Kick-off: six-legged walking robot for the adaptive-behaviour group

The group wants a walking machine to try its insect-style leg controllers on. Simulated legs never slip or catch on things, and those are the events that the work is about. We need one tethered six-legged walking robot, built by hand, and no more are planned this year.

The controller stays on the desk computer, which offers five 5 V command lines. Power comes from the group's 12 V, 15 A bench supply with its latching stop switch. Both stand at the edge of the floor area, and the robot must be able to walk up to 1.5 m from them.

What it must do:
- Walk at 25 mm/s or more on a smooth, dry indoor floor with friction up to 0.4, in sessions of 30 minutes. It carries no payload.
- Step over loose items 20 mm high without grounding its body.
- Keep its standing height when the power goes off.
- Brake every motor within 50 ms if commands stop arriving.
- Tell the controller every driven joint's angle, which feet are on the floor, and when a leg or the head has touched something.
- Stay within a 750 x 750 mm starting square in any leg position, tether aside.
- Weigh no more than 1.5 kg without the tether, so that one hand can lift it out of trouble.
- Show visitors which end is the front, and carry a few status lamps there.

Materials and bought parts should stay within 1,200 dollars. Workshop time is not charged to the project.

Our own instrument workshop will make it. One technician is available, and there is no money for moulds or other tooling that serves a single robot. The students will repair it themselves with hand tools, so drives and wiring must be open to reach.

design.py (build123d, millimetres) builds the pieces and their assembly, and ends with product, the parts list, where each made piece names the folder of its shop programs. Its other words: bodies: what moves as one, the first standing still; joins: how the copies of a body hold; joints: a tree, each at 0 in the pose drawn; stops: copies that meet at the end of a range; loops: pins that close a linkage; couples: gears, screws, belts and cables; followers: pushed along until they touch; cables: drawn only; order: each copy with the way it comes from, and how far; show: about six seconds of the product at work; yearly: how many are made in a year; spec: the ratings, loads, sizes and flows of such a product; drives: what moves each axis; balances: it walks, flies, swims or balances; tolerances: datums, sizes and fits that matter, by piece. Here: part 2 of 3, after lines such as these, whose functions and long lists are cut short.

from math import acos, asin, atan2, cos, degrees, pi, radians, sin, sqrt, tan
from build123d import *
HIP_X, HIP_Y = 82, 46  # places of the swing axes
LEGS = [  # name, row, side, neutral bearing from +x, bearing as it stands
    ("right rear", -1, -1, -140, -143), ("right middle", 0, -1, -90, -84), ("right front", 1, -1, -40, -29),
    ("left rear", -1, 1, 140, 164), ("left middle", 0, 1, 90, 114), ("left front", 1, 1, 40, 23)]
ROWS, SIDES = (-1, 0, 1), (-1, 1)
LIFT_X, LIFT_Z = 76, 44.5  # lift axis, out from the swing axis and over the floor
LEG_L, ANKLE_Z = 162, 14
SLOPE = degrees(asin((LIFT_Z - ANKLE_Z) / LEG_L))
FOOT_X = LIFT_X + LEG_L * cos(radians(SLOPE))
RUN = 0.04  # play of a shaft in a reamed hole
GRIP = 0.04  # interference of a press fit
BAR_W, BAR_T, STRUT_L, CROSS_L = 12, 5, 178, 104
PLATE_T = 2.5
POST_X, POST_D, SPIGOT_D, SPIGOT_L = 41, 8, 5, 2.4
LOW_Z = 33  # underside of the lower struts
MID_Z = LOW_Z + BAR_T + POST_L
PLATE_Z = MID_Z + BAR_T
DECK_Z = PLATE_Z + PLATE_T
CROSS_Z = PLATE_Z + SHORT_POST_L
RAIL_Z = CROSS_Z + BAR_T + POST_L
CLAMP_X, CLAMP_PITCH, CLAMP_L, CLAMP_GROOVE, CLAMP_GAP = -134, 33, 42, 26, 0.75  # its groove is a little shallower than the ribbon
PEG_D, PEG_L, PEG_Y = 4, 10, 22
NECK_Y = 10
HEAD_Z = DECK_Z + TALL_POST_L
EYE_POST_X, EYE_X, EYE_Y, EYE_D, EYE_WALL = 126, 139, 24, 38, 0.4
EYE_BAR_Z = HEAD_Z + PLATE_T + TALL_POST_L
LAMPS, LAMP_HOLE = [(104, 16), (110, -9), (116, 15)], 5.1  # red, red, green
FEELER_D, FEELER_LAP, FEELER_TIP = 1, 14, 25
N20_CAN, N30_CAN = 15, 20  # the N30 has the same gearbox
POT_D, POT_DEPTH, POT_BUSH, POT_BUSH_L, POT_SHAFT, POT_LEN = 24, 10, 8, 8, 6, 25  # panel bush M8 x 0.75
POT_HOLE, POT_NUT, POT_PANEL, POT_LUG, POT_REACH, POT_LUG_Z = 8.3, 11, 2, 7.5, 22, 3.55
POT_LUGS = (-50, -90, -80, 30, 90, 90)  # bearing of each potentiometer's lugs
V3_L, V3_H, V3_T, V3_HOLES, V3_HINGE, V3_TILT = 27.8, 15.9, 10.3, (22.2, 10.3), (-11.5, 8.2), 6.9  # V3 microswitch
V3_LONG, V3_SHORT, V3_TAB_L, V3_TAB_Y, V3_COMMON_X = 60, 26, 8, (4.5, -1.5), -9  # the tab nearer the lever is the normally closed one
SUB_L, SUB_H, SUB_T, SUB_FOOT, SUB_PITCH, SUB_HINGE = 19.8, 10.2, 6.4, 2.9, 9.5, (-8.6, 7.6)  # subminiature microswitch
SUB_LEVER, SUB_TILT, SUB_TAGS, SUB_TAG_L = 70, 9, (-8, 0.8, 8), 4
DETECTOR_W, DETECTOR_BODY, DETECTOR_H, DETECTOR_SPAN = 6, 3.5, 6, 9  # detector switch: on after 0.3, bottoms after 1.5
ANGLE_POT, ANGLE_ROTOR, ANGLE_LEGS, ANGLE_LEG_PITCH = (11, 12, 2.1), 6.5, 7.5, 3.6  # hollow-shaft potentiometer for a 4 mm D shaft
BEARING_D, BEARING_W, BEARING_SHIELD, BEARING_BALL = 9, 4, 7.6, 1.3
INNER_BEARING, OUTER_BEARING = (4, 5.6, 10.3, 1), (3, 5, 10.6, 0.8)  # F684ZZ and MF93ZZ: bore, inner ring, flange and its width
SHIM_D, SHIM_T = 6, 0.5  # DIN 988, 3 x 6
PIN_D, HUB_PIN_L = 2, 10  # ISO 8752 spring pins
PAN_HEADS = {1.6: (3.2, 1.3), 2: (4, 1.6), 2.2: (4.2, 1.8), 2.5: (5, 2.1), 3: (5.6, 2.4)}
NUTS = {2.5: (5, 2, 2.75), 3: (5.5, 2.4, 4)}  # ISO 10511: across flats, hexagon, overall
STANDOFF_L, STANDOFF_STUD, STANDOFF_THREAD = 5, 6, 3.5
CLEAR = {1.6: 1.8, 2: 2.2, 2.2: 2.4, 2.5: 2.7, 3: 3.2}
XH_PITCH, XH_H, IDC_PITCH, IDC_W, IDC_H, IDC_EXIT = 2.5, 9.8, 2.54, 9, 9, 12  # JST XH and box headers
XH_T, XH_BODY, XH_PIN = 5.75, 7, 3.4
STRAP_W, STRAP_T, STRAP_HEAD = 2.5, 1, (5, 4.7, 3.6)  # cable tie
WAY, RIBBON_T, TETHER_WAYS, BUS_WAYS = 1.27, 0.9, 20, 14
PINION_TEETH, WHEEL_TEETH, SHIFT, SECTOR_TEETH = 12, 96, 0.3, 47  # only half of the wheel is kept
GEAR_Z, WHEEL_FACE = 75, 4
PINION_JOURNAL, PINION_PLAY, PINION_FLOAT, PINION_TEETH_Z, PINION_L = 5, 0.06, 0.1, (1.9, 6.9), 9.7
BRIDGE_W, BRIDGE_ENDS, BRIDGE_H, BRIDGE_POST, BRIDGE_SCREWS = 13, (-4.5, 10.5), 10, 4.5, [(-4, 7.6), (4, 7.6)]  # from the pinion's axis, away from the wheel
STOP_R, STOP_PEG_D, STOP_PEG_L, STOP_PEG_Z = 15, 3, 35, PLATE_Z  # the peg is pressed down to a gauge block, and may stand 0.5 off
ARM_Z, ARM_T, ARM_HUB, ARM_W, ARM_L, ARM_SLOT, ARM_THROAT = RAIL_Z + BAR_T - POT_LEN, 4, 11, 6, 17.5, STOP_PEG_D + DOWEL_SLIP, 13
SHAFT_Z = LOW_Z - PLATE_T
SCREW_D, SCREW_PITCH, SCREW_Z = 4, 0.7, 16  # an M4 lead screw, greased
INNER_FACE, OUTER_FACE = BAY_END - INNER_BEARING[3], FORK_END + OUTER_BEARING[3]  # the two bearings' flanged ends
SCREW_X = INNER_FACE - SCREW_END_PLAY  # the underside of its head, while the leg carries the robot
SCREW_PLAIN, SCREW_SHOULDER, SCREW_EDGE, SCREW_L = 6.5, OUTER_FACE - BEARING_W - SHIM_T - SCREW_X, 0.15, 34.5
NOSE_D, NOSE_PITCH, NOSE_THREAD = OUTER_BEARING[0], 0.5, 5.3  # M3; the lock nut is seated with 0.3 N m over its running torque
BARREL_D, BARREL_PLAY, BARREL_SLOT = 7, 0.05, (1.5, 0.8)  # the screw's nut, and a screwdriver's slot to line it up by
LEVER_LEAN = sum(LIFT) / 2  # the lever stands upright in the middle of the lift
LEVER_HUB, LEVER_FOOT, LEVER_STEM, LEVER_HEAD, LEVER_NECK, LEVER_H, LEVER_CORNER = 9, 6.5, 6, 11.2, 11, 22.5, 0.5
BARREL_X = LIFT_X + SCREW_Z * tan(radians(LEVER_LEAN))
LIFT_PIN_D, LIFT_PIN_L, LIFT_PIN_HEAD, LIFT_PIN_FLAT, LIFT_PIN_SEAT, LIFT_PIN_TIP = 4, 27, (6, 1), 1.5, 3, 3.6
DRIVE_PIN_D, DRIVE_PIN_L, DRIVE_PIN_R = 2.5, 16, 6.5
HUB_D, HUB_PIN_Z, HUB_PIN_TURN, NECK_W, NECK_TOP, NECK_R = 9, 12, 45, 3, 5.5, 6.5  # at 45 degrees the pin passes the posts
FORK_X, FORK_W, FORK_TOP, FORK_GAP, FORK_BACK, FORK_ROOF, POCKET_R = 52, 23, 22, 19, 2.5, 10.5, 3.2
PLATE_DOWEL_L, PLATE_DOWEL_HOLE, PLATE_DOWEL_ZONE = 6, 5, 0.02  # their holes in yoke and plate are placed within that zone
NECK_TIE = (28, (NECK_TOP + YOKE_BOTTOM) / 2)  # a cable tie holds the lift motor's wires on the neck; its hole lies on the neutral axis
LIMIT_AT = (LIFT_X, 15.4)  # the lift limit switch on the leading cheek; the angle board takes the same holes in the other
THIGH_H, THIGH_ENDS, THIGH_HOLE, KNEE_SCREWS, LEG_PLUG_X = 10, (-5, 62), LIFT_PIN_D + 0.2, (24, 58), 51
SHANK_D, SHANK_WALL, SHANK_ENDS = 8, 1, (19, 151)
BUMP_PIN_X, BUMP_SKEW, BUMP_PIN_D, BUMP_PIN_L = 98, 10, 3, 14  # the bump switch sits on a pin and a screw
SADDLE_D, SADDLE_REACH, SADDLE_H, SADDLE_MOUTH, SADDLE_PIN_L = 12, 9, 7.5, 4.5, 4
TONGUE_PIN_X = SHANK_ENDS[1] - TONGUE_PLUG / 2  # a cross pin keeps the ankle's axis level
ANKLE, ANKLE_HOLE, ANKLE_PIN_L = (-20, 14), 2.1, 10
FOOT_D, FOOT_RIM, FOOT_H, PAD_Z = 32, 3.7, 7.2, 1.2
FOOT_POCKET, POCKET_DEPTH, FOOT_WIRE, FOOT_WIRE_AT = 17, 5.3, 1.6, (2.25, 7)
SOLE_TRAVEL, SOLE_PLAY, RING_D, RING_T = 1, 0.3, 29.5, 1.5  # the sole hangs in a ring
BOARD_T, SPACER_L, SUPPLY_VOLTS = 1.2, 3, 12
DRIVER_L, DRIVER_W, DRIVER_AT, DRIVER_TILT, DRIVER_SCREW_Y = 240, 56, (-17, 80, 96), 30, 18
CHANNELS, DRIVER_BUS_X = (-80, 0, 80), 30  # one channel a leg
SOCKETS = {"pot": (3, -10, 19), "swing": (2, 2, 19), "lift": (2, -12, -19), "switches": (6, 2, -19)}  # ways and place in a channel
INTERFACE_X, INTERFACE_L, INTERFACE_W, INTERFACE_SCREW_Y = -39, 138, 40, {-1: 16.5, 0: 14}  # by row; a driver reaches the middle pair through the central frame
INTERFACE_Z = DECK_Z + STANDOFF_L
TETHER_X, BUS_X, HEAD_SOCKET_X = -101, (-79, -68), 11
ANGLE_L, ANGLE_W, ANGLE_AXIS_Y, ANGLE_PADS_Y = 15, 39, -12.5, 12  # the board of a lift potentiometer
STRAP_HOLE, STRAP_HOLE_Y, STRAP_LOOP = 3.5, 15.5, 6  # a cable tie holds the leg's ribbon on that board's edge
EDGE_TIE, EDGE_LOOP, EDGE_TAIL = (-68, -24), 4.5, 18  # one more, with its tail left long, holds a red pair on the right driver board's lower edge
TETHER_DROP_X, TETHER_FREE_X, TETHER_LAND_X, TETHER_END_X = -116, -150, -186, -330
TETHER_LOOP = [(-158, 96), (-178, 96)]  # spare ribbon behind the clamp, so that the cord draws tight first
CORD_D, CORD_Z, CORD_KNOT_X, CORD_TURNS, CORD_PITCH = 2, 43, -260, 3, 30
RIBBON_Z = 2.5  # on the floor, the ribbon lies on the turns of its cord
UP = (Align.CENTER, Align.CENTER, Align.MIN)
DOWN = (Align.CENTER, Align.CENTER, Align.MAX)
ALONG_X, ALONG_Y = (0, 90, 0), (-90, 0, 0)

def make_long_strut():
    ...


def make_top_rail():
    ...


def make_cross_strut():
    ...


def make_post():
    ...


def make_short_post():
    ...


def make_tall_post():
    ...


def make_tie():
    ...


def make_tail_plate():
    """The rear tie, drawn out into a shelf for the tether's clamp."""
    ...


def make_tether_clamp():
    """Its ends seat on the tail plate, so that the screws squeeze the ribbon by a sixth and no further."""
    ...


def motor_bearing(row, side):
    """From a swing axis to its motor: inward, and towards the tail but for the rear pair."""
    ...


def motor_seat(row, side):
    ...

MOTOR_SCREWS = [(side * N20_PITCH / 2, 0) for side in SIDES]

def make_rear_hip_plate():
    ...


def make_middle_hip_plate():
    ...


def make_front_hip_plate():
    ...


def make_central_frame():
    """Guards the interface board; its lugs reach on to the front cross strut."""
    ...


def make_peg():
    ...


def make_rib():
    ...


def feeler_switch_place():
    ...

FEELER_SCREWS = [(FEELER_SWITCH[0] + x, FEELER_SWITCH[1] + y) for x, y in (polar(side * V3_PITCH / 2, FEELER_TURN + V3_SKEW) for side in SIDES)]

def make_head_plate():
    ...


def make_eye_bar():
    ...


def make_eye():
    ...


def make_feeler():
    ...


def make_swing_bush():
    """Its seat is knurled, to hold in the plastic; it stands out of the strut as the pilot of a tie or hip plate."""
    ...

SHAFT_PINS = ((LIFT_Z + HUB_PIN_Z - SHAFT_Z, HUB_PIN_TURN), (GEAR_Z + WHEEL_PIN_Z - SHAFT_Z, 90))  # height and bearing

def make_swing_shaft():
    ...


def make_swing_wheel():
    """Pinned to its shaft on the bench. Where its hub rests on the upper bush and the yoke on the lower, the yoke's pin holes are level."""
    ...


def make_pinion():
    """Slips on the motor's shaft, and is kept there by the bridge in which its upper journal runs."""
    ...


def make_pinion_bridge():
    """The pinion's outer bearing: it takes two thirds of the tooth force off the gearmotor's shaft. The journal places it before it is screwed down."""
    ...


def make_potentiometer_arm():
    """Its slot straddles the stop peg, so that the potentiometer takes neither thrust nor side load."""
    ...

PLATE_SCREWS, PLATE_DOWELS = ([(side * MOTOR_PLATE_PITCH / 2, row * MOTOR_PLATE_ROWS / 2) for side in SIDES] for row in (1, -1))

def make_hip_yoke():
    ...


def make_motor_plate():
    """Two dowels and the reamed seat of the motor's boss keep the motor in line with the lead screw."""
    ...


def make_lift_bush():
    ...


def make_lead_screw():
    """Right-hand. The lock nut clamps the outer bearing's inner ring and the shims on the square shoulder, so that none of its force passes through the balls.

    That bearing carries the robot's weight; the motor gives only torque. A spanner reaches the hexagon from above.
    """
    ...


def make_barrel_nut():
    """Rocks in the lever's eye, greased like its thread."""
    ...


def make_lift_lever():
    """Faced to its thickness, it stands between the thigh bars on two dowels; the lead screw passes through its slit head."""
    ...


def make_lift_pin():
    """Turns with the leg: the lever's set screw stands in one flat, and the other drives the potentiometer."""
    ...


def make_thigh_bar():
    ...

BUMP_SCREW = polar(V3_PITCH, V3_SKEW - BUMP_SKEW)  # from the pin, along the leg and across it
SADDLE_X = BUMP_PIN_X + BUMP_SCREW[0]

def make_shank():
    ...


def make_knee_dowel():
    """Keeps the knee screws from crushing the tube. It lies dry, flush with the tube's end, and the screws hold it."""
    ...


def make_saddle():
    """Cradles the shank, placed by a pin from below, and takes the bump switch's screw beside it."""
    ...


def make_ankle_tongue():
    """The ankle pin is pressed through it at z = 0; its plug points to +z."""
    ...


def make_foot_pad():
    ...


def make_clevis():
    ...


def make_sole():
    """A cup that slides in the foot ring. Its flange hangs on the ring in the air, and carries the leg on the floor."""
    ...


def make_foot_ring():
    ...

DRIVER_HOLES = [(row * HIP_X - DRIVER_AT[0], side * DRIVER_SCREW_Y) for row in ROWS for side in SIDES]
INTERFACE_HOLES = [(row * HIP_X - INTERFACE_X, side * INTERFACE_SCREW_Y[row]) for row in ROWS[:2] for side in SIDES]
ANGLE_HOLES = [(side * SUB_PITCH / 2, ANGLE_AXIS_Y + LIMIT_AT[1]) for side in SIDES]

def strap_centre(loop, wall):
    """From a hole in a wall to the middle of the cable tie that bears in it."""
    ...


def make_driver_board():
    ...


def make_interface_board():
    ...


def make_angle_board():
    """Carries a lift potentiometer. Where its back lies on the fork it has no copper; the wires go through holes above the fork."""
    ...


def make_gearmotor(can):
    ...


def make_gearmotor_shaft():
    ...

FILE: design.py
def make_potentiometer():
    """Its locating tab is broken off, so that it can be turned to centre it."""
    with BuildPart() as body:
        Cylinder(POT_D / 2, POT_DEPTH, align=DOWN)
        fillet(body.edges().sort_by(Axis.Z)[0], 0.8)
        with Locations((0, 2.5 - POT_REACH / 2, 0.95 - POT_LUG_Z)):
            Box(2 * POT_LUG + 3, POT_REACH - 7, 1.4)
        with Locations((0, -POT_REACH / 2, -POT_LUG_Z)), GridLocations(POT_LUG, 0, 3, 1):
            Box(2.2, POT_REACH, 0.5)
        Cylinder(POT_BUSH / 2, POT_BUSH_L, align=UP)
        with Locations((0, 0, -1.5)):
            Cylinder(POT_SHAFT / 2 + 0.06, POT_BUSH_L + 2, align=UP, mode=Mode.SUBTRACT)
            Cylinder(POT_BUSH / 2 + 0.1, 1, align=UP, mode=Mode.SUBTRACT)
    return body.part


def make_potentiometer_shaft():
    with BuildPart() as shaft:
        with Locations((0, 0, -1.4)):
            Cylinder(POT_SHAFT / 2, POT_LEN + 1.4, align=UP)
            Cylinder(POT_BUSH / 2, 0.85, align=UP)  # the wiper's carrier, which keeps it in the case
        chamfer(shaft.edges().sort_by(Axis.Z)[-1], 0.5)
    return shaft.part


def make_potentiometer_nut():
    with BuildPart() as nut:
        with Locations((0, 0, POT_PANEL)):
            Cylinder(POT_NUT / 2 + 0.8, 0.5, align=UP)  # its washer
        with BuildSketch(Plane.XY.offset(POT_PANEL + 0.5)):
            RegularPolygon(POT_NUT / 2, 6, major_radius=False)
        extrude(amount=2)
        Hole(POT_BUSH / 2 + 0.03)
    return nut.part


def make_lift_potentiometer():
    with BuildPart() as body:
        Box(*ANGLE_POT, align=UP)
        chamfer(body.edges().filter_by(Axis.Z).group_by(Axis.Y)[0], 2.5)
        Hole(ANGLE_ROTOR / 2 + 0.05)
        Cylinder(ANGLE_ROTOR / 2 + 1.05, ANGLE_POT[2] / 2, align=UP, mode=Mode.SUBTRACT)
        with Locations((0, ANGLE_LEGS)), GridLocations(ANGLE_LEG_PITCH, 0, 3, 1):
            Box(1, ANGLE_LEGS - ANGLE_POT[1] / 2, 0.2, align=(Align.CENTER, Align.MAX, Align.MIN))
    return body.part


def make_lift_potentiometer_rotor():
    with BuildPart() as rotor:
        with Locations((0, 0, 0.1)):
            Cylinder(ANGLE_ROTOR / 2, ANGLE_POT[2], align=UP)
            Cylinder(ANGLE_ROTOR / 2 + 1, ANGLE_POT[2] / 2 - 0.15, align=UP)  # the wiper's carrier, which keeps it in the case
        with BuildSketch():
            Circle(LIFT_PIN_D / 2)
            with Locations((0, -LIFT_PIN_FLAT)):
                Rectangle(LIFT_PIN_D, LIFT_PIN_D, align=(Align.CENTER, Align.MAX), mode=Mode.SUBTRACT)
        extrude(amount=2 * ANGLE_POT[2], mode=Mode.SUBTRACT)
    return rotor.part


def make_inner_ring(bore, ring, *_):
    with BuildPart() as part:
        Cylinder(ring / 2, BEARING_W, align=DOWN)
        with Locations((0, 0, -BEARING_W / 2)):
            Cylinder(BEARING_SHIELD / 2, BEARING_BALL)
        Hole(bore / 2)
    return part.part


def make_outer_ring(_, ring, flange, flange_w):
    """With its shields; the flange hangs under z = 0."""
    with BuildPart() as part:
        Cylinder(BEARING_D / 2, BEARING_W, align=DOWN)
        Cylinder(flange / 2, flange_w, align=DOWN)
        with Locations((0, 0, 0), (0, 0, -BEARING_W)):
            Cylinder(BEARING_SHIELD / 2, 0.6, mode=Mode.SUBTRACT)
        Hole(ring / 2 + 0.05)
        with Locations((0, 0, -BEARING_W / 2)):
            Cylinder(BEARING_SHIELD / 2 + 0.02, BEARING_BALL + 0.04, mode=Mode.SUBTRACT)
    return part.part


def make_v3_switch():
    mid = V3_T / 2
    with BuildPart() as body:
        Box(V3_L, V3_H, V3_T, align=UP)
        fillet(body.edges().filter_by(Axis.Z), 1)
        with Locations(*[(V3_HINGE[0], V3_HINGE[1] - 0.05, z) for z in (1.2, V3_T - 1.2)]):
            Box(3, 2, 2.4)  # ears of the lever's pin
        with Locations((*V3_HINGE, mid)):
            Cylinder(0.8, V3_T - 2, mode=Mode.SUBTRACT)
        with Locations(*[(side * V3_HOLES[0] / 2, -side * V3_HOLES[1] / 2) for side in SIDES]):
            Hole(1.55)
        with Locations(Location((6.3, V3_H / 2, mid), ALONG_Y)):
            Cylinder(2, 12, mode=Mode.SUBTRACT)
        with Locations((V3_COMMON_X, 0.5 - (V3_H + V3_TAB_L) / 2, mid)):
            Box(0.5, V3_TAB_L + 1, 4.8)
        with Locations(*[((V3_L + V3_TAB_L) / 2 - 0.5, y, mid) for y in V3_TAB_Y]):
            Box(V3_TAB_L + 1, 0.5, 4.8)
    return body.part


def make_v3_lever(length):
    with BuildPart() as lever:
        with Locations(Location((*V3_HINGE, V3_T / 2), (0, 0, V3_TILT))):
            Cylinder(0.7, V3_T - 2.2)
            with Locations((length / 2, 0.65, 0)):
                Box(length, 0.5, 4.4)
        with Locations(Location((6.3, 10.85, V3_T / 2), ALONG_Y)):
            Cylinder(1.5, 4, align=DOWN)  # the plunger
    return lever.part


def make_limit_switch():
    with BuildPart() as case:
        with Locations((0, SUB_H / 2 - SUB_FOOT, 0)):
            Box(SUB_L, SUB_H, SUB_T, align=UP)
        chamfer(case.edges().filter_by(Axis.Z), 0.4)
        with GridLocations(SUB_PITCH, 0, 2, 1):
            Hole(1.175)
        with Locations((*SUB_HINGE, SUB_T / 2)):
            Cylinder(0.65, 3.8, mode=Mode.SUBTRACT)
        with Locations((-2.5, SUB_H - SUB_FOOT - 1.4, SUB_T / 2)):
            Box(2.9, 2.8, 2.1, mode=Mode.SUBTRACT)  # the plunger's guide
        with Locations(*[(x, -SUB_FOOT - SUB_TAG_L / 2, SUB_T / 2) for x in SUB_TAGS]):
            Box(0.5, SUB_TAG_L, 3.2)
    return case.part


def make_limit_lever():
    with BuildPart() as lever:
        with Locations(Location((*SUB_HINGE, SUB_T / 2), (0, 0, SUB_TILT))):
            Cylinder(0.6, 3.6)
            with Locations((SUB_LEVER / 2, 0, 0)):
                Box(SUB_LEVER, 0.4, 3.6)
        with Locations(Location((-2.5, 8.55, SUB_T / 2), ALONG_Y)):
            Cylinder(1, 2.2, align=DOWN)  # the plunger
    return lever.part


def make_foot_switch():
    with BuildPart() as body:
        Box(DETECTOR_W, DETECTOR_W, DETECTOR_BODY, align=UP)
        with GridLocations(0, 2 * FOOT_WIRE_AT[0], 1, 2):
            Box(DETECTOR_SPAN, 0.7, 0.3, align=UP)
        with Locations((0, 0, DETECTOR_BODY)):
            Hole(1.1, 3)
    return body.part


def make_foot_button():
    with BuildPart() as button:
        with Locations((0, 0, DETECTOR_H)):
            Cylinder(1, 3.8, align=DOWN)
    return button.part


def make_lamp():
    with BuildPart() as lamp:
        Cylinder(2.5, 8.6, align=UP)
        fillet(lamp.edges().sort_by(Axis.Z)[-1], 2.4)
        Cylinder(2.9, 1, align=UP)
        with GridLocations(2.5, 0, 2, 1):
            Box(0.5, 0.5, 4, align=DOWN)
    return lamp.part


def make_wire_plug(ways):
    with BuildPart() as plug:
        Box((ways + 1) * XH_PITCH - 0.1, XH_T, XH_BODY, align=UP)
        Box(ways * XH_PITCH + 0.7, 4.1, XH_H, align=UP)
        with Locations((0, -2.9, 3)):
            Box(ways * XH_PITCH - 1.5, 1.4, 4, align=UP, mode=Mode.SUBTRACT)  # the key
    return plug.part


def idc_length(ways):
    return (ways / 2 + 3) * IDC_PITCH


def make_bus_plug():
    with BuildPart() as plug:
        Box(IDC_W, idc_length(BUS_WAYS), IDC_H, align=UP)
        Box(6, idc_length(BUS_WAYS) - 3, IDC_EXIT + 2.5, align=UP)
        with Locations((IDC_W / 2, 0, 2.5)):
            Box(1.4, 4.5, IDC_H, align=UP, mode=Mode.SUBTRACT)  # the key
    return plug.part


def make_tether_header():
    with BuildPart() as header:
        Box(IDC_W, idc_length(TETHER_WAYS), IDC_H, align=UP)
        with Locations((0, 0, 2.5)):
            Box(6, idc_length(TETHER_WAYS) - 3, IDC_H, align=UP, mode=Mode.SUBTRACT)
            with Locations((IDC_W / 2, 0, 0)):
                Box(4, 4.5, IDC_H, align=UP, mode=Mode.SUBTRACT)  # the key
    return header.part


def make_tether():
    """The ribbon from its socket, down through the clamp, up in a slack loop and away along the floor: the first stretch of its 2 m"""
    seat = INTERFACE_Z + BOARD_T
    shelf = LOW_Z + RIBBON_T / 2
    with BuildPart() as tether:
        with BuildSketch(Plane.XZ):
            with BuildLine() as side:
                FilletPolyline((TETHER_X, seat + IDC_EXIT), (TETHER_DROP_X, seat + IDC_EXIT), (TETHER_DROP_X, shelf), (TETHER_FREE_X, shelf),
                               *TETHER_LOOP, (TETHER_LAND_X, RIBBON_Z), (TETHER_END_X, RIBBON_Z), radius=8)
                offset(amount=RIBBON_T / 2)
            make_face()
        extrude(amount=TETHER_WAYS * WAY / 2, both=True)
        with Locations((TETHER_X, 0, seat + 2.5)):
            Box(6 + GRIP, idc_length(TETHER_WAYS) - 3, IDC_EXIT, align=UP)
    return tether.part


def make_tether_cord():
    """Takes a pull on the tether into the two rear posts. From its knot on, it lies on the ribbon and is wound round it at intervals: the first stretch"""
    lying = RIBBON_Z + (RIBBON_T + CORD_D) / 2
    turns = [(CORD_KNOT_X - k * CORD_PITCH, 0, RIBBON_Z) for k in range(CORD_TURNS)]
    posts = [(-POST_X, side * HIP_Y) for side in SIDES]
    with BuildPart() as cord:
        with BuildSketch(Plane.XZ):
            with BuildLine():
                FilletPolyline((0, CORD_Z), (TETHER_LAND_X, CORD_Z), (CORD_KNOT_X, lying), (TETHER_END_X, lying), radius=8)
                offset(amount=CORD_D / 2)
            make_face()
        extrude(amount=CROSS_L, both=True)
        with BuildSketch():
            with Locations(*posts):
                Circle(POST_D / 2 + CORD_D)
            for x, y in posts:
                SlotCenterPoint(((x + CORD_KNOT_X) / 2, y / 2), (x, y), CORD_D)
            SlotCenterPoint((TETHER_END_X, 0), (CORD_KNOT_X, 0), CORD_D)
            with Locations(*posts):
                Circle(POST_D / 2, mode=Mode.SUBTRACT)
        extrude(amount=RAIL_Z, mode=Mode.INTERSECT)
        with Locations(*turns):
            Box(CORD_D, TETHER_WAYS * WAY + 2 * CORD_D, RIBBON_T + 2 * CORD_D)
        with Locations(*turns):
            Box(2 * CORD_D, TETHER_WAYS * WAY, RIBBON_T, mode=Mode.SUBTRACT)
    return cord.part


def make_leg_plug():
    """A three-way JST XH pair; the header is bonded to the thigh, and the leg's wires are soldered to its pins."""
    with BuildPart() as plug:
        add(make_wire_plug(3))
        with GridLocations(XH_PITCH, 0, 3, 1):
            Box(0.6, 0.6, XH_PIN, align=DOWN)
    return plug.part


def make_cable_tie(loop=STRAP_LOOP, tail=0):
    """Drawn shut round the x axis, with its tail cut to a length; the head lies towards +z."""
    outside = loop / 2 + STRAP_T
    with BuildPart() as strap:
        with Locations(Location((0, 0, 0), ALONG_X)):
            Cylinder(outside, STRAP_W)
            Hole(loop / 2)
        with Locations((0, 0, outside - STRAP_T / 2)):
            Box(STRAP_HEAD[1], STRAP_HEAD[0], STRAP_HEAD[2], align=UP)
        fillet(strap.faces().sort_by(Axis.Z)[-1].edges(), STRAP_T / 2)
        if tail:
            with Locations((0, 0, outside + STRAP_HEAD[2] - STRAP_T)):
                Box(STRAP_W, STRAP_T, tail, align=UP)
    return strap.part


def make_screw(d, length):
    head, high = PAN_HEADS[d]
    with BuildPart() as screw:
        Cylinder(head / 2, high, align=UP)
        fillet(screw.edges().sort_by(Axis.Z)[-1], high / 2)
        Cylinder(d / 2, length, align=DOWN)
        chamfer(screw.edges().sort_by(Axis.Z)[0], 0.12 * d)
        with Locations((0, 0, high)), PolarLocations(0, 2, angular_range=180):
            Box(0.55 * head, 0.12 * head, 0.6 * high, align=DOWN, mode=Mode.SUBTRACT)
    return screw.part


def make_set_screw(d, length):
    with BuildPart() as screw:
        Cylinder(d / 2, length, align=DOWN)
        chamfer(screw.edges().sort_by(Axis.Z)[0], 0.12 * d)
        with BuildSketch():
            RegularPolygon(d / 4, 6, major_radius=False)
        extrude(amount=-1.2, mode=Mode.SUBTRACT)
    return screw.part


def make_lock_nut(d):
    flats, hexagon, high = NUTS[d]
    with BuildPart() as nut:
        with BuildSketch():
            RegularPolygon(flats / 2, 6, major_radius=False)
        extrude(amount=hexagon)
        Cylinder(flats / 2 - 0.15, high, align=UP)
        chamfer(nut.edges().sort_by(Axis.Z)[-1], 0.35)
        Hole(d / 2)
    return nut.part


def make_standoff():
    with BuildPart() as standoff:
        with BuildSketch():
            RegularPolygon(NUTS[2.5][0] / 2, 6, major_radius=False, rotation=30)
        extrude(amount=STANDOFF_L)
        Cylinder(1.25, STANDOFF_STUD, align=DOWN)  # M2.5
        chamfer(standoff.edges().sort_by(Axis.Z)[0], 0.3)
        with Locations((0, 0, STANDOFF_L)):
            Hole(1.25, STANDOFF_THREAD)
    return standoff.part


def make_spring_pin(length):
    with BuildPart() as pin:
        with Locations((0, 0, -length / 2)):
            Cylinder(PIN_D / 2, length)
            chamfer(pin.edges().filter_by(GeomType.CIRCLE), 0.45, 0.2)
            Cylinder(PIN_D / 2 - 0.4, length, mode=Mode.SUBTRACT)
        with Locations((0, -PIN_D / 2, -length / 2)):
            Box(0.24, PIN_D, length, mode=Mode.SUBTRACT)
    return pin.part


def make_dowel_pin(d, length):
    with BuildPart() as pin:
        Cylinder(d / 2, length, align=UP)
        chamfer(pin.edges().filter_by(GeomType.CIRCLE), d / 10)
    return pin.part


def make_shim():
    with BuildPart() as shim:
        Cylinder(SHIM_D / 2, SHIM_T, align=UP)
        Hole((NOSE_D + RUN) / 2)
    return shim.part


def make_spacer():
    with BuildPart() as spacer:
        Cylinder(2.5, SPACER_L, align=UP)
        Hole(CLEAR[2.5] / 2)
    return spacer.part


# Where things stand

FLIP, TO_X, TO_Y = Rot(180, 0, 0), Rot(*ALONG_X), Rot(*ALONG_Y)
ON_SCREW = Location(Plane((0, 0, 0), x_dir=(0, 1, 0), z_dir=(1, 0, 0)))  # z outward along the lead screw, y up
ON_PIN = Rot(90, 0, 0)  # z along the lift axis, y up


class Leg:
    """The frames of one leg. lead is the side of it that goes first in a forward swing."""

    def __init__(self, number, name, row, side, neutral, bearing):
        self.number, self.name, self.row, self.side, self.lead = number, name, row, side, -side
        self.ahead = self.lead * (bearing - neutral)
        self.axis = Pos(row * HIP_X, side * HIP_Y, 0) * Rot(0, 0, bearing)
        self.hip = self.axis * Pos(0, 0, LIFT_Z)
        self.thigh = self.hip * Pos(LIFT_X, 0, 0) * Rot(0, SLOPE, 0)
        self.foot = self.axis * Pos(FOOT_X, 0, 0)
        self.across = Rot(-90 * self.lead, 0, 0)  # z towards the leading side
        self.trailing = Rot(0, 0, 90 - 90 * self.lead) * ON_PIN  # z towards the trailing side, y up
        self.wheel = self.axis * Rot(0, 0, 180)
        self.swing_motor = Pos(row * HIP_X, 0, PLATE_Z) * motor_seat(row, side)
        tooth, rolled = 360 / PINION_TEETH, (bearing + 180 - motor_bearing(row, side)) * WHEEL_TEETH / PINION_TEETH
        self.rotor = self.swing_motor * Rot(0, 0, (tooth / 2 - rolled) % tooth)  # in mesh with its wheel
        self.lift_motor = self.hip * Pos(FORK_X - PLATE_T, 0, SCREW_Z) * ON_SCREW
        self.screw = self.hip * Pos(SCREW_X, 0, SCREW_Z) * ON_SCREW
        self.inner_bearing = self.hip * Pos(INNER_FACE, 0, SCREW_Z) * ON_SCREW * FLIP
        self.outer_bearing = self.hip * Pos(OUTER_FACE, 0, SCREW_Z) * ON_SCREW
        self.barrel = self.hip * Pos(BARREL_X, 0, SCREW_Z)
        self.lever = self.hip * Pos(LIFT_X, 0, 0) * Rot(0, LEVER_LEAN, 0)
        self.angle_board = self.hip * Pos(LIFT_X, 0, -ANGLE_AXIS_Y) * self.trailing * Pos(0, 0, FORK_W / 2)
        self.strap = self.angle_board * Pos(0, STRAP_HOLE_Y + strap_centre(STRAP_LOOP, BOARD_T), BOARD_T / 2)
        self.fed = self.lead if row < 0 else -self.lead  # the side of the hip from which the lift motor's wires come
        self.neck_strap = self.hip * Pos(NECK_TIE[0], 0, NECK_TIE[1] + strap_centre(STRAP_LOOP, NECK_W)) * Rot(90 * self.fed, 0, 0)
        self.pot = Pos(row * HIP_X, side * HIP_Y, RAIL_Z + BAR_T) * Rot(0, 0, POT_LUGS[number - 1] - 90) * FLIP
        self.limit = self.hip * Pos(LIMIT_AT[0], self.lead * (FORK_W + SUB_T) / 2 - SUB_T / 2, LIMIT_AT[1]) * TO_Y
        self.bump = self.thigh * Pos(BUMP_PIN_X, 0, (SHANK_D + V3_T) / 2) * Rot(90 - 90 * self.lead, 0, 0) * Rot(0, 0, BUMP_SKEW) * Pos(V3_HOLES[0] / 2, -V3_HOLES[1] / 2, -V3_T / 2)
        self.saddle = self.thigh * Pos(SADDLE_X, 0, 0) * Rot(0, 0, -90 * self.lead)
        self.plug = self.thigh * Pos(LEG_PLUG_X, -self.lead * (THIGH_SIDE + XH_T / 2), 0) * Rot(0, -90, 0) * Rot(0, 0, 90 - 90 * self.lead)  # it pulls out towards the hip
        self.contact = self.foot * Pos(0, 0, PAD_Z + POCKET_DEPTH) * Rot(0, 0, 90) * FLIP

    def socket(self, kind):
        _, x, y = SOCKETS[kind]
        return driver_place(self.side) * Pos(CHANNELS[self.row + 1] + x, y, BOARD_T)


def driver_place(side):
    return Pos(DRIVER_AT[0], side * DRIVER_AT[1], DRIVER_AT[2]) * Rot(-side * DRIVER_TILT, 0, 0)


def rib_place(row, side):
    return Pos(row * HIP_X, 0, DECK_Z) * Rot(0, 0, 90 * side) * Rot(90, 0, 0) * Pos(0, 0, -BAR_T / 2)


THIGH_SIDE = SHANK_D / 2 + BAR_T
legs = [Leg(number, *row) for number, row in enumerate(LEGS, 1)]
CORNERS = [(end * POST_X, side * HIP_Y) for side in SIDES for end in SIDES]
INTERFACE = Pos(INTERFACE_X, 0, INTERFACE_Z)
SEAT_Z = INTERFACE_Z + BOARD_T
BUS_PLUGS = [Pos(x, 0, SEAT_Z) for x in BUS_X] + [driver_place(side) * Pos(DRIVER_BUS_X, 0, BOARD_T) for side in SIDES]
EDGE_STRAP = driver_place(-1) * Pos(EDGE_TIE[0], EDGE_TIE[1] - strap_centre(EDGE_LOOP, BOARD_T), BOARD_T / 2) * Rot(90, 0, 0)
HEAD_SOCKET = Pos(HEAD_SOCKET_X, 0, SEAT_Z) * Rot(0, 0, 90)
FEELER = feeler_switch_place() * Pos(*V3_HINGE, V3_T / 2) * Rot(0, 0, V3_TILT) * Pos(V3_SHORT - FEELER_LAP, 0.9 + FEELER_D / 2, 0) * FLIP

if __name__ == "__main__":
    long_strut, top_rail, cross_strut, tie, rib, peg = make_long_strut(), make_top_rail(), make_cross_strut(), make_tie(), make_rib(), make_peg()
    middle_post, short_post, tall_post, eye, lamp = make_post(), make_short_post(), make_tall_post(), make_eye(), make_lamp()
    swing_bush, swing_shaft, swing_wheel, pinion, bridge, arm = make_swing_bush(), make_swing_shaft(), make_swing_wheel(), make_pinion(), make_pinion_bridge(), make_potentiometer_arm()
    yoke, motor_plate, lead_screw, barrel, lever = make_hip_yoke(), make_motor_plate(), make_lead_screw(), make_barrel_nut(), make_lift_lever()
    lift_bush, lift_pin, angle_board, lift_pot, lift_pot_rotor = make_lift_bush(), make_lift_pin(), make_angle_board(), make_lift_potentiometer(), make_lift_potentiometer_rotor()
    thigh_bar, shank, tongue, foot_pad, clevis, sole = make_thigh_bar(), make_shank(), make_ankle_tongue(), make_foot_pad(), make_clevis(), make_sole()
    dowel, saddle, foot_ring, standoff, shim = make_knee_dowel(), make_saddle(), make_foot_ring(), make_standoff(), make_shim()
    n20, n30, motor_shaft = make_gearmotor(N20_CAN), make_gearmotor(N30_CAN), make_gearmotor_shaft()
    pot, pot_shaft, pot_nut = make_potentiometer(), make_potentiometer_shaft(), make_potentiometer_nut()
    rings = {bearing: (make_outer_ring(*bearing), make_inner_ring(*bearing)) for bearing in (INNER_BEARING, OUTER_BEARING)}
    v3, long_lever, short_lever = make_v3_switch(), make_v3_lever(V3_LONG), make_v3_lever(V3_SHORT)
    limit_switch, limit_lever, foot_switch, foot_button = make_limit_switch(), make_limit_lever(), make_foot_switch(), make_foot_button()
    driver_board, bus_plug, leg_plug, spacer, cable_tie = make_driver_board(), make_bus_plug(), make_leg_plug(), make_spacer(), make_cable_tie()
    plug = {ways: make_wire_plug(ways) for ways in (2, 3, 5, 6)}
    screw = {size: make_screw(*size) for size in ((1.6, 4), (2, 4), (2, 8), (2, 10), (2.2, 9.5), (2.2, 16), (2.5, 4), (2.5, 22), (2.5, 25), (3, 14), (3, 18))}
    nut = {d: make_lock_nut(d) for d in NUTS}
    spring_pin = {length: Pos(0, 0, length / 2) * make_spring_pin(length) for length in (HUB_PIN_L, SHANK_D)}
    pin = {length: make_dowel_pin(d, length) for d, length in ((STOP_PEG_D, STOP_PEG_L), (DRIVE_PIN_D, DRIVE_PIN_L), (BUMP_PIN_D, BUMP_PIN_L),
                                                               (PIN_D, ANKLE_PIN_L), (PIN_D, PLATE_DOWEL_L), (PIN_D, SADDLE_PIN_L))}
    lever_screw, hub_screw = make_set_screw(2, 3), make_set_screw(2, 2.5)
    assembly = Compound(children=[
        Pos(-HIP_X, 0, SHAFT_Z) * make_tail_plate(),  # Tail plate-1
        *[Pos(row * HIP_X, 0, SHAFT_Z) * tie for row in ROWS[1:]],  # Tie
        *[Pos(0, side * HIP_Y, z) * Rot(0, 0, 90 + 90 * side) * long_strut for z in (LOW_Z, MID_Z) for side in SIDES],  # Long strut
        *[Pos(x, y, z + BAR_T) * middle_post for z in (LOW_Z, CROSS_Z) for x, y in CORNERS],  # Post
        *[Pos(x, y, PLATE_Z) * short_post for x, y in CORNERS],  # Short post
        Pos(-HIP_X, 0, PLATE_Z) * make_rear_hip_plate(),  # Rear hip plate-1
        Pos(0, 0, PLATE_Z) * make_middle_hip_plate(),  # Middle hip plate-1
        Pos(HIP_X, 0, PLATE_Z) * make_front_hip_plate(),  # Front hip plate-1
        *[Pos(end * POST_X, 0, CROSS_Z) * cross_strut for end in SIDES],  # Cross strut
        Pos(0, 0, CROSS_Z + BAR_T) * make_central_frame(),  # Central frame-1
        *[Pos(end * POST_X, side * PEG_Y, CROSS_Z) * peg for end in SIDES for side in SIDES],  # Peg
        *[Pos(0, side * HIP_Y, RAIL_Z) * top_rail for side in SIDES],  # Top rail
        *[rib_place(leg.row, leg.side) * rib for leg in legs],  # Rib
        *[Pos(HIP_X, side * NECK_Y, DECK_Z) * tall_post for side in SIDES],  # Tall post
        Pos(0, 0, HEAD_Z) * make_head_plate(),  # Head plate-1
        Pos(EYE_POST_X, 0, HEAD_Z + PLATE_T) * tall_post,  # Tall post-3
        Pos(EYE_POST_X, 0, EYE_BAR_Z) * make_eye_bar(),  # Eye bar-1
        *[Pos(EYE_X, side * EYE_Y, EYE_BAR_Z) * peg for side in SIDES],  # Peg
        *[Pos(EYE_X, side * EYE_Y, EYE_BAR_Z + BAR_T + sqrt(EYE_D ** 2 - PEG_D ** 2) / 2) * eye for side in SIDES],  # Eye
        *[Pos(x, y, HEAD_Z - 1) * lamp for x, y in LAMPS[:2]],  # Red lamp
        Pos(*LAMPS[2], HEAD_Z - 1) * lamp,  # Green lamp-1
        *[leg.axis * Pos(0, 0, LOW_Z + BAR_T) * swing_bush for leg in legs],  # Swing bush
        *[leg.axis * Pos(0, 0, MID_Z) * FLIP * swing_bush for leg in legs],  # Swing bush
        *[leg.swing_motor * n20 for leg in legs],  # Swing motor
        *[leg.rotor * motor_shaft for leg in legs],  # Swing motor shaft
        *[leg.swing_motor * Pos(x, y, PLATE_T) * screw[1.6, 4] for leg in legs for x, y in MOTOR_SCREWS],  # Motor screw
        *[leg.rotor * Pos(0, 0, PLATE_T + PINION_FLOAT) * pinion for leg in legs],  # Pinion
        *[leg.swing_motor * Pos(0, 0, PLATE_T) * bridge for leg in legs],  # Pinion bridge
        *[leg.swing_motor * Pos(x, y, 0) * FLIP * screw[2.2, 9.5] for leg in legs for x, y in BRIDGE_SCREWS],  # Bridge screw
        *[leg.axis * Pos(0, 0, SHAFT_Z) * swing_shaft for leg in legs],  # Swing shaft
        *[leg.wheel * Pos(0, 0, GEAR_Z) * swing_wheel for leg in legs],  # Swing wheel
        *[leg.axis * Pos(0, 0, SHAFT_Z + z) * Rot(0, 0, turn) * TO_X * spring_pin[HUB_PIN_L] for z, turn in SHAFT_PINS for leg in legs],  # Hub pin
        *[leg.wheel * Pos(STOP_R, 0, STOP_PEG_Z) * pin[STOP_PEG_L] for leg in legs],  # Stop peg
        *[leg.pot * pot for leg in legs if leg.row < 1],  # Amber potentiometer
        *[leg.pot * pot for leg in legs if leg.row == 1],  # Brass potentiometer
        *[leg.pot * pot_shaft for leg in legs],  # Potentiometer shaft
        *[leg.pot * Pos(0, 0, BAR_T - POT_PANEL) * pot_nut for leg in legs],  # Potentiometer nut

        *[leg.wheel * Pos(0, 0, ARM_Z) * arm for leg in legs],  # Potentiometer arm
        *[leg.axis * Pos(POT_SHAFT / 2 + 2.5, 0, ARM_Z + ARM_T / 2) * TO_X * hub_screw for leg in legs],  # Hub set screw
        *[leg.hip * yoke for leg in legs],  # Hip yoke
        *[leg.hip * Pos(LIFT_X, side * FORK_GAP / 2, 0) * Rot(90 * side, 0, 0) * lift_bush for leg in legs for side in SIDES],  # Lift bush
        *[leg.screw * lead_screw for leg in legs],  # Lead screw
        *[leg.inner_bearing * rings[INNER_BEARING][0] for leg in legs],  # Head bearing
        *[leg.inner_bearing * rings[INNER_BEARING][1] for leg in legs],  # Head bearing ring
        *[leg.screw * Pos(0, 0, SCREW_SHOULDER) * shim for leg in legs],  # Nose shim
        *[leg.outer_bearing * rings[OUTER_BEARING][0] for leg in legs],  # Nose bearing
        *[leg.outer_bearing * rings[OUTER_BEARING][1] for leg in legs],  # Nose bearing ring
        *[leg.outer_bearing * nut[3] for leg in legs],  # Nose nut
        *[leg.barrel * leg.trailing * barrel for leg in legs],  # Barrel nut
        *[leg.lift_motor * n30 for leg in legs],  # Lift motor
        *[leg.lift_motor * motor_shaft for leg in legs],  # Lift motor shaft
        *[leg.lift_motor * motor_plate for leg in legs],  # Motor plate
        *[leg.lift_motor * Pos(x, y, PLATE_T) * screw[1.6, 4] for leg in legs for x, y in MOTOR_SCREWS],  # Motor screw
        *[leg.lift_motor * Pos(x, y, 0) * FLIP * screw[2, 8] for leg in legs for x, y in PLATE_SCREWS],  # Plate screw
        *[leg.lift_motor * Pos(x, y, 0) * pin[PLATE_DOWEL_L] for leg in legs for x, y in PLATE_DOWELS],  # Plate dowel
        *[leg.lever * leg.trailing * Pos(0, 0, -FORK_W / 2) * lift_pin for leg in legs],  # Lift pin
        *[leg.angle_board * angle_board for leg in legs],  # Angle board
        *[leg.angle_board * Pos(x, y, BOARD_T) * screw[2, 4] for leg in legs for x, y in ANGLE_HOLES],  # Angle screw
        *[leg.angle_board * Pos(0, ANGLE_AXIS_Y, BOARD_T) * lift_pot for leg in legs],  # Lift potentiometer
        *[leg.lever * leg.trailing * Pos(0, 0, FORK_W / 2 + BOARD_T) * lift_pot_rotor for leg in legs],  # Lift potentiometer rotor
        *[leg.strap * cable_tie for leg in legs],  # Cable tie
        *[leg.neck_strap * cable_tie for leg in legs],  # Cable tie
        *[leg.limit * limit_switch for leg in legs],  # Limit switch
        *[leg.limit * limit_lever for leg in legs],  # Limit lever
        *[leg.hip * Pos(LIMIT_AT[0] + side * SUB_PITCH / 2, leg.lead * (FORK_W / 2 + SUB_T), LIMIT_AT[1]) * leg.across * screw[2, 10] for leg in legs for side in SIDES],  # Limit screw
        *[leg.lever * ON_PIN * Pos(0, 0, -SHANK_D / 2) * lever for leg in legs],  # Lift lever
        *[leg.lever * Pos(0, 0, -LEVER_HUB / 2) * FLIP * lever_screw for leg in legs],  # Lever set screw
        *[leg.thigh * Pos(0, side * SHANK_D / 2, 0) * Rot(-90 * side, 0, 0) * thigh_bar for leg in legs for side in SIDES],  # Thigh bar
        *[leg.thigh * Pos(side * DRIVE_PIN_R, DRIVE_PIN_L / 2, 0) * ON_PIN * pin[DRIVE_PIN_L] for leg in legs for side in SIDES],  # Drive pin
        *[leg.thigh * shank for leg in legs],  # Shank
        *[leg.thigh * dowel for leg in legs],  # Knee dowel
        *[leg.thigh * Pos(KNEE_SCREWS[0], -leg.lead * THIGH_SIDE, 0) * leg.across * FLIP * screw[2.5, 22] for leg in legs],  # Knee screw
        *[leg.thigh * Pos(KNEE_SCREWS[1], -leg.lead * THIGH_SIDE, 0) * leg.across * FLIP * screw[2.5, 25] for leg in legs],  # Trip screw
        *[leg.thigh * Pos(x, leg.lead * THIGH_SIDE, 0) * leg.across * nut[2.5] for leg in legs for x in KNEE_SCREWS],  # Knee nut
        *[leg.plug * leg_plug for leg in legs],  # Leg plug
        *[leg.saddle * ON_PIN * Pos(0, 0, -BAR_T / 2) * saddle for leg in legs],  # Saddle
        *[leg.thigh * Pos(SADDLE_X, 0, -SADDLE_D / 2) * pin[SADDLE_PIN_L] for leg in legs],  # Saddle pin
        *[leg.thigh * Pos(BUMP_PIN_X, 0, -SHANK_D / 2) * pin[BUMP_PIN_L] for leg in legs],  # Bump pin
        *[leg.bump * v3 for leg in legs if leg.side < 0 and leg.row],  # Black bump switch
        legs[1].bump * v3,  # Grey bump switch-1
        *[leg.bump * v3 for leg in legs if leg.side > 0],  # White bump switch
        feeler_switch_place() * v3,  # Feeler switch-1
        *[leg.bump * long_lever for leg in legs],  # Long lever
        feeler_switch_place() * short_lever,  # Short lever-1
        FEELER * make_feeler(),  # Feeler-1
        *[leg.saddle * Pos(BUMP_SCREW[1], 0, SHANK_D / 2 + V3_T) * screw[2.2, 16] for leg in legs],  # Bump screw
        *[Pos(x, y, HEAD_Z + PLATE_T + V3_T) * screw[3, 18] for x, y in FEELER_SCREWS],  # Feeler screw
        *[Pos(x, y, HEAD_Z) * FLIP * nut[3] for x, y in FEELER_SCREWS],  # Nut
        *[leg.thigh * Pos(LEG_L, 0, 0) * Rot(0, -90, 0) * tongue for leg in legs],  # Ankle tongue
        *[leg.thigh * Pos(TONGUE_PIN_X, 0, 0) * TO_Y * spring_pin[SHANK_D] for leg in legs],  # Tongue pin
        *[leg.foot * Pos(0, -ANKLE_PIN_L / 2, ANKLE_Z) * TO_Y * pin[ANKLE_PIN_L] for leg in legs],  # Ankle pin
        *[leg.foot * Pos(0, 0, PAD_Z + FOOT_H) * clevis for leg in legs],  # Clevis
        *[leg.foot * Pos(0, 0, PAD_Z) * foot_pad for leg in legs],  # Foot pad
        *[leg.foot * Pos(0, 0, PAD_Z) * foot_ring for leg in legs],  # Foot ring
        *[leg.foot * sole for leg in legs],  # Sole
        *[leg.contact * foot_switch for leg in legs],  # Foot switch
        *[leg.contact * Pos(0, 0, -SOLE_TRAVEL) * foot_button for leg in legs],  # Foot button
        INTERFACE * make_interface_board(),  # Interface board-1
        *[INTERFACE * Pos(x, y, -STANDOFF_L) * standoff for x, y in INTERFACE_HOLES],  # Standoff
        *[INTERFACE * Pos(x, y, BOARD_T) * screw[2.5, 4] for x, y in INTERFACE_HOLES],  # Interface screw
        *[INTERFACE * Pos(x, y, -STANDOFF_L - PLATE_T) * FLIP * nut[2.5] for x, y in INTERFACE_HOLES],  # Interface nut
        *[driver_place(side) * driver_board for side in SIDES],  # Driver board
        *[driver_place(side) * Pos(x, y, -SPACER_L) * spacer for side in SIDES for x, y in DRIVER_HOLES],  # Spacer
        *[driver_place(side) * Pos(x, y, BOARD_T) * screw[2.2, 9.5] for side in SIDES for x, y in DRIVER_HOLES],  # Board screw
        EDGE_STRAP * make_cable_tie(EDGE_LOOP, EDGE_TAIL),  # Edge tie-1
        *[leg.socket(kind) * plug[2] for leg in legs for kind in ("swing", "lift")],  # Motor plug
        *[leg.socket("pot") * plug[3] for leg in legs],  # Potentiometer plug
        *[leg.socket("switches") * plug[6] for leg in legs],  # Switch plug
        HEAD_SOCKET * plug[5],  # Head plug-1
        *[place * bus_plug for place in BUS_PLUGS],  # Bus plug
        Pos(TETHER_X, 0, SEAT_Z) * make_tether_header(),  # Tether header-1
        make_tether(),  # Tether-1
        make_tether_cord(),  # Tether cord-1
        Pos(CLAMP_X, 0, LOW_Z) * make_tether_clamp(),  # Tether clamp-1
        *[Pos(CLAMP_X, side * CLAMP_PITCH / 2, LOW_Z + BAR_T) * screw[3, 14] for side in SIDES],  # Clamp screw
        *[Pos(CLAMP_X, side * CLAMP_PITCH / 2, SHAFT_Z) * FLIP * nut[3] for side in SIDES],  # Nut
    ])


def at(place, *point):
    """A point of a frame, in the product's."""
    return [round(v, 3) for v in (place * Pos(*point)).position]


def way(place, *direction):
    """A direction of a frame, in the product's."""
    return [round(v, 6) for v in (place * Pos(*direction)).position - place.position]


def copies(piece, *numbers):
    return [f"{piece}-{n}" for n in numbers]


def pair(piece, number, after=0):
    """The two copies that a leg has of a piece."""
    return copies(piece, after + 2 * number - 1, after + 2 * number)


def made(name, material, finish, **more):
    return {name: {"folder": name.lower().replace(" ", "_"), "material": material, "finish": finish, **more}}


def thread(d, pitch, start, end, male=False):
    return {"male": male, "d": d, "pitch": pitch, "from": list(start), "to": list(end)}


def unit(bought, material, finish, grams, **more):
    return {"bought": bought, "material": material, "finish": finish, "grams": grams, **more}


WHITE, ALU, BRASS, STEEL = "#f4f0e4 plastic", "aluminium 6061-T6", "brass C360", "free-cutting steel 11SMnPb30"
HARD_ALU, BRONZE, ALLOY_STEEL, ACETAL = "aluminium 7075-T6", "phosphor bronze", "alloy steel 42CrMo4", "acetal (POM)"
SWING_N20 = "micro metal gear motor N20, high-power winding, 12 V, 380:1, 85 rpm, stalls at 0.49 N m and 0.75 A"
LIFT_N30 = "micro metal gear motor N30, 12 V, 50:1, 700 rpm, stalls at 0.11 N m and 1.05 A"
F684, MF93 = "flanged ball bearing F684ZZ, 4 x 9 x 4", "flanged ball bearing MF93ZZ, 3 x 9 x 4"
LIFT_POT = "hollow-shaft potentiometer 11 x 12, 10k linear, 4 mm D bore, surface mount, a million cycles"
POT = "rotary potentiometer 24 mm, 10k linear, captive round shaft 6 x 25, M8"
LONG_V3, SHORT_V3 = "lever microswitch V3, long lever 60 mm, 5 A 250 V", "lever microswitch V3, lever 26 mm, 5 A 250 V"
SUB, DETECTOR = "subminiature microswitch with long lever 70 mm, 20 x 10, 5 A, solder", "detector switch 6 x 6 x 6, plunger, 0.35 N, travel 1.5"
N20_THREADS = [thread(1.6, 0.35, (x, y, 0), (x, y, -1.5)) for x, y in MOTOR_SCREWS]
TETHER_GRAMS = 22
POT_THREAD = [thread(POT_BUSH, 0.75, (0, 0, 1), (0, 0, POT_BUSH_L), male=True)]

pieces = {}
for name in ("Tail plate", "Tie", "Long strut", "Post", "Short post", "Tall post", "Rear hip plate", "Middle hip plate", "Front hip plate", "Cross strut",
             "Central frame", "Peg", "Top rail", "Rib", "Eye bar", "Thigh bar", "Saddle", "Foot pad", "Foot ring", "Sole", "Tether clamp"):
    pieces |= made(name, "ABS", WHITE)
for name in ("Swing bush", "Lift bush", "Pinion"):
    pieces |= made(name, BRASS, "brass")
for name in ("Hip yoke", "Potentiometer arm", "Shank", "Ankle tongue"):
    pieces |= made(name, ALU, "aluminium")
for name, length in (("Hub pin", HUB_PIN_L), ("Tongue pin", SHANK_D)):
    pieces[name] = unit(f"slotted spring pin ISO 8752 2 x {length}, heavy duty, 2.82 kN", "spring steel", "oiled spring steel", round(0.0146 * length, 2))
pieces |= {
    **made("Head plate", "ABS", "#26282a plastic"), **made("Clevis", "ABS", "black plastic"), **made("Pinion bridge", ACETAL, WHITE), **made("Knee dowel", "beech", "beech"),
    **made("Lift pin", STEEL, "steel"),
    **made("Lead screw", ALLOY_STEEL, "steel", threads=[thread(SCREW_D, SCREW_PITCH, (0, 0, SCREW_PLAIN), (0, 0, SCREW_SHOULDER), male=True),
                                                        thread(NOSE_D, NOSE_PITCH, (0, 0, SCREW_L - NOSE_THREAD), (0, 0, SCREW_L), male=True)]),
    **made("Barrel nut", BRONZE, "bronze", threads=[thread(SCREW_D, SCREW_PITCH, (-BARREL_D / 2, 0, 0), (BARREL_D / 2, 0, 0))]),
    **made("Swing wheel", HARD_ALU, "aluminium"), **made("Lift lever", HARD_ALU, "aluminium"), **made("Motor plate", "aluminium 5052-H32", "aluminium"),
    **made("Swing shaft", "stainless steel 304", "stainless steel"), **made("Feeler", BRONZE, "bronze", flexible=True),
    **made("Driver board", "FR4", "#c4a884 plastic"), **made("Interface board", "FR4", "black plastic"), **made("Angle board", "FR4", "white plastic"),
    "Swing motor": unit(SWING_N20, "steel", "zinc steel", 8.5, threads=N20_THREADS), "Swing motor shaft": unit(SWING_N20, "steel", "steel", 1.5),
    "Lift motor": unit(LIFT_N30, "steel", "zinc steel", 11, threads=N20_THREADS), "Lift motor shaft": unit(LIFT_N30, "steel", "steel", 1.5),
    "Head bearing": unit(F684, "steel", "steel", 0.8), "Head bearing ring": unit(F684, "steel", "steel", 0.35),
    "Nose bearing": unit(MF93, "steel", "steel", 0.95), "Nose bearing ring": unit(MF93, "steel", "steel", 0.35),
    "Nose shim": unit("shim ring 3 x 6 x 0.5, steel, DIN 988", "steel", "steel", 0.08),
    "Lift potentiometer": unit(LIFT_POT, "pa6", "#9a9890 plastic", 0.3), "Lift potentiometer rotor": unit(LIFT_POT, "pa6", "natural white nylon", 0.06),
    "Amber potentiometer": unit(POT, "zinc steel", "#d98a1c paint", 20, threads=POT_THREAD),
    "Brass potentiometer": unit(POT, "zinc steel", "#8f7440 paint", 20, threads=POT_THREAD),
    "Potentiometer shaft": unit(POT, "aluminium", "aluminium", 2.2),
    "Potentiometer nut": unit(POT, "nickel brass", "nickel", 1.5, threads=[thread(POT_BUSH, 0.75, (0, 0, POT_PANEL), (0, 0, POT_PANEL + 2.5))]),
    "Black bump switch": unit(LONG_V3, "pbt", "black plastic", 6.1), "White bump switch": unit(LONG_V3, "pbt", "#eee4d2 plastic", 6.1),
    "Grey bump switch": unit(LONG_V3, "pbt", "#6f7b80 plastic", 6.1), "Feeler switch": unit(SHORT_V3, "pbt", "black plastic", 6.1),
    "Long lever": unit(LONG_V3, "stainless steel 304", "stainless steel", 1.2), "Short lever": unit(SHORT_V3, "stainless steel 304", "stainless steel", 0.62),
    "Limit switch": unit(SUB, "pbt", "#9a9890 plastic", 1.6), "Limit lever": unit(SUB, "stainless steel 301", "stainless steel", 0.8),
    "Foot switch": unit(DETECTOR, "pa6", "black plastic", 0.25), "Foot button": unit(DETECTOR, "pom", "grey plastic", 0.02),
    "Eye": unit("table-tennis ball 38 mm", "ABS", "#fbf7ea plastic", 2.5),
    "Red lamp": {"bought": "LED 5", "finish": "#d81e14 plastic"}, "Green lamp": {"bought": "LED 5", "finish": "#18a05a plastic"},
    "Motor plug": unit("JST XH connector, 2-way, header and plug, 3 A", "pa6", "#efe6d0 plastic", 0.4),
    "Potentiometer plug": unit("JST XH connector, 3-way, header and plug, 3 A", "pa6", "#efe6d0 plastic", 0.6),
    "Switch plug": unit("JST XH connector, 6-way, header and plug, 3 A", "pa6", "#efe6d0 plastic", 1),
    "Head plug": unit("JST XH connector, 5-way, header and plug, 3 A", "pa6", "#efe6d0 plastic", 0.9),
    "Leg plug": unit("JST XH connector, 3-way, header and plug, black, 3 A", "pa6", "black plastic", 0.6),
    "Bus plug": unit("IDC connector 2 x 7, box header and socket, 1 A a way", "pbt", "#8d9396 plastic", 3),
    "Tether header": unit("IDC box header connector 2 x 10, 1 A a way", "pbt", "#8d9396 plastic", 2.2),
    "Tether": unit("ribbon cable 20-way, 1.27 mm pitch, with IDC socket, and at its supply end an in-line holder with a 5 A quick fuse", "PVC", "#c3c6c4 plastic", TETHER_GRAMS, flexible=True),
    "Tether cord": unit("braided nylon cord 2 mm", "pa66", "natural white nylon", 2.1, flexible=True),
    "Cable tie": unit("nylon cable tie 2.5 x 100, cut short", "pa66", "natural white nylon", 0.15, flexible=True),
    "Edge tie": unit("nylon cable tie 2.5 x 100", "pa66", "natural white nylon", 0.18, flexible=True),
    "Spacer": unit("round spacer M2.5 x 3, bore 2.7, outside 5, nylon", "pa6", "natural white nylon", 0.05),
    "Standoff": unit("male-female hexagon standoff M2.5 x 5 + 6, 5 across flats, brass", "brass", "brass", 1,
                     threads=[thread(2.5, 0.45, (0, 0, -0.7), (0, 0, -STANDOFF_STUD), male=True), thread(2.5, 0.45, (0, 0, STANDOFF_L), (0, 0, STANDOFF_L - STANDOFF_THREAD))]),
    # the screws of the motors, motor plates, angle boards and limit switches, and the set screws, take a drop of thread lock
    "Motor screw": {"bought": "ISO7045 M1.6x4"}, "Plate screw": {"bought": "ISO7045 M2x8"}, "Limit screw": {"bought": "ISO7045 M2x10"},
    "Knee screw": {"bought": "ISO7045 M2.5x22"}, "Trip screw": {"bought": "ISO7045 M2.5x25"}, "Interface screw": {"bought": "ISO7045 M2.5x4"},
    "Bump screw": {"bought": "TAPPING 2.2x16"}, "Feeler screw": {"bought": "ISO7045 M3x18"}, "Clamp screw": {"bought": "ISO7045 M3x14"},
    "Board screw": {"bought": "TAPPING 2.2x9.5"}, "Bridge screw": {"bought": "TAPPING 2.2x9.5"}, "Angle screw": {"bought": "ISO7045 M2x4"},
    "Lever set screw": {"bought": "ISO4026 M2x3"}, "Hub set screw": {"bought": "ISO4026 M2x2.5"},
    "Knee nut": {"bought": "ISO10511 M2.5"}, "Interface nut": {"bought": "ISO10511 M2.5"}, "Nut": {"bought": "ISO10511 M3"}, "Nose nut": {"bought": "ISO10511 M3"},
    "Stop peg": {"bought": "ISO2338 3x35"}, "Drive pin": {"bought": "ISO2338 2.5x16"}, "Bump pin": {"bought": "ISO2338 3x14"},
    "Ankle pin": {"bought": "ISO2338 2x10"}, "Plate dowel": {"bought": "ISO2338 2x6"}, "Saddle pin": {"bought": "ISO2338 2x4"},
}

HIP_PLATES = ["Rear hip plate-1", "Middle hip plate-1", "Front hip plate-1"]
TIES = ["Tail plate-1", "Tie-1", "Tie-2"]
POTS = ["Amber potentiometer-1", "Amber potentiometer-2", "Brass potentiometer-1", "Amber potentiometer-3", "Amber potentiometer-4", "Brass potentiometer-2"]
BUMPERS = ["Black bump switch-1", "Grey bump switch-1", "Black bump switch-2", *copies("White bump switch", 1, 2, 3)]
ABOVE, BELOW = [0, 0, 1], [0, 0, -1]
SWING_RATIO, LIFT_RATIO = WHEEL_TEETH / PINION_TEETH, 2 * pi * SCREW_Z / SCREW_PITCH
SPUR_YIELD, SCREW_YIELD = 0.9, 0.25  # the thread, 3.6 degrees of lead at a friction of 0.15, gives 0.26; ball bearings take the thrust
SWING_TORQUE, LIFT_TORQUE = (0.09, 0.15), (0.0275, 0.052)  # N m at the gearmotor: at most a quarter of stall, and at the bridge's current limit
SWING_SPEED, LIFT_SPEED = 40, 28  # degrees a second; the swing would run at 62 unloaded, and is slowed by pulsing its bridge


def put(names, start=None, travel=20):
    names = [names] if isinstance(names, str) else names
    return {"put": names, "from": start, "travel": travel} if start else {"put": names}


def leg_steps(leg):
    """Builds one leg aside, from the sole in to the lift motor."""
    n, out, lead, trail = leg.number, way(leg.hip, 1, 0, 0), way(leg.hip, 0, leg.lead, 0), way(leg.hip, 0, -leg.lead, 0)
    back, left, right = way(leg.hip, -1, 0, 0), way(leg.hip, 0, 1, 0), way(leg.hip, 0, -1, 0)
    over, under, along = way(leg.thigh, 0, 0, 1), way(leg.thigh, 0, 0, -1), way(leg.thigh, 1, 0, 0)
    bushes, bars = pair("Lift bush", n), pair("Thigh bar", n)
    return [
        {"group": f"lift motor {n}", "steps": [put([f"Lift motor-{n}", f"Lift motor shaft-{n}"]), put(f"Motor plate-{n}", out), put(pair("Motor screw", n, 12), out)]},
        {"group": f"angle sensor {n}", "steps": [put(f"Angle board-{n}"), put([f"Lift potentiometer-{n}", f"Lift potentiometer rotor-{n}"], trail)]},
        {"group": f"foot {n}", "steps": [put(f"Foot pad-{n}"), put(f"Clevis-{n}", ABOVE), put([f"Foot switch-{n}", f"Foot button-{n}"], BELOW), put(f"Sole-{n}", BELOW), put(f"Foot ring-{n}", BELOW)]},
        {"group": f"shank {n}", "steps": [
            put(f"Shank-{n}"), put(f"Knee dowel-{n}", way(leg.thigh, -1, 0, 0), 50), put(f"Saddle-{n}", along, 40), put(f"Saddle pin-{n}", under), put(f"Bump pin-{n}", over),
            put(f"Ankle tongue-{n}", along), put(f"Tongue pin-{n}", trail)]},
        {"group": f"limb {n}", "steps": [
            put(f"Lift lever-{n}"), put(pair("Drive pin", n), lead, 25), put(bars[0], right), put(bars[1], left), put(f"@shank {n}", over),
            put([f"Knee screw-{n}", f"Trip screw-{n}"], trail, 40), put(pair("Knee nut", n), lead), put(f"Leg plug-{n}", trail),
            put([BUMPERS[n - 1], f"Long lever-{n}"], over), put(f"Bump screw-{n}", over), put(f"@foot {n}", BELOW), put(f"Ankle pin-{n}", trail), put(f"Barrel nut-{n}", trail)]},
        {"group": f"leg {n}", "steps": [
            put(f"Hip yoke-{n}"), *[{"put": [bush_], "path": [way(leg.hip, 0, -4 * side, 0), [0, 0, -20]]} for bush_, side in zip(bushes, SIDES)], put(pair("Plate dowel", n), back, 12),
            put(f"@limb {n}", BELOW, 40), put(f"Lift pin-{n}", lead, 35), put(f"Lever set screw-{n}", way(leg.lever, 0, 0, -1)),
            {"put": [f"Head bearing-{n}", f"Head bearing ring-{n}"], "path": [way(leg.hip, -5, 0, 0), [0, 0, 20]]}, {"put": [f"Lead screw-{n}"], "path": [way(leg.hip, -40, 0, 0), [0, 0, 20]]},
            put(f"Nose shim-{n}", out, 12), put([f"Nose bearing-{n}", f"Nose bearing ring-{n}"], out, 12), put(f"Nose nut-{n}", out, 12),
            {"put": [f"@lift motor {n}"], "path": [way(leg.hip, -10, 0, 0), [0, 0, 20]]}, put(pair("Plate screw", n), back, 12),
            put(f"@angle sensor {n}", trail), put(pair("Angle screw", n), trail), put([f"Limit switch-{n}", f"Limit lever-{n}"], lead), put(pair("Limit screw", n), lead)]}]


bodies, joins, joints, stops, loops, couples, followers, drives = {"frame": []}, [], [], [], [], [], [], []
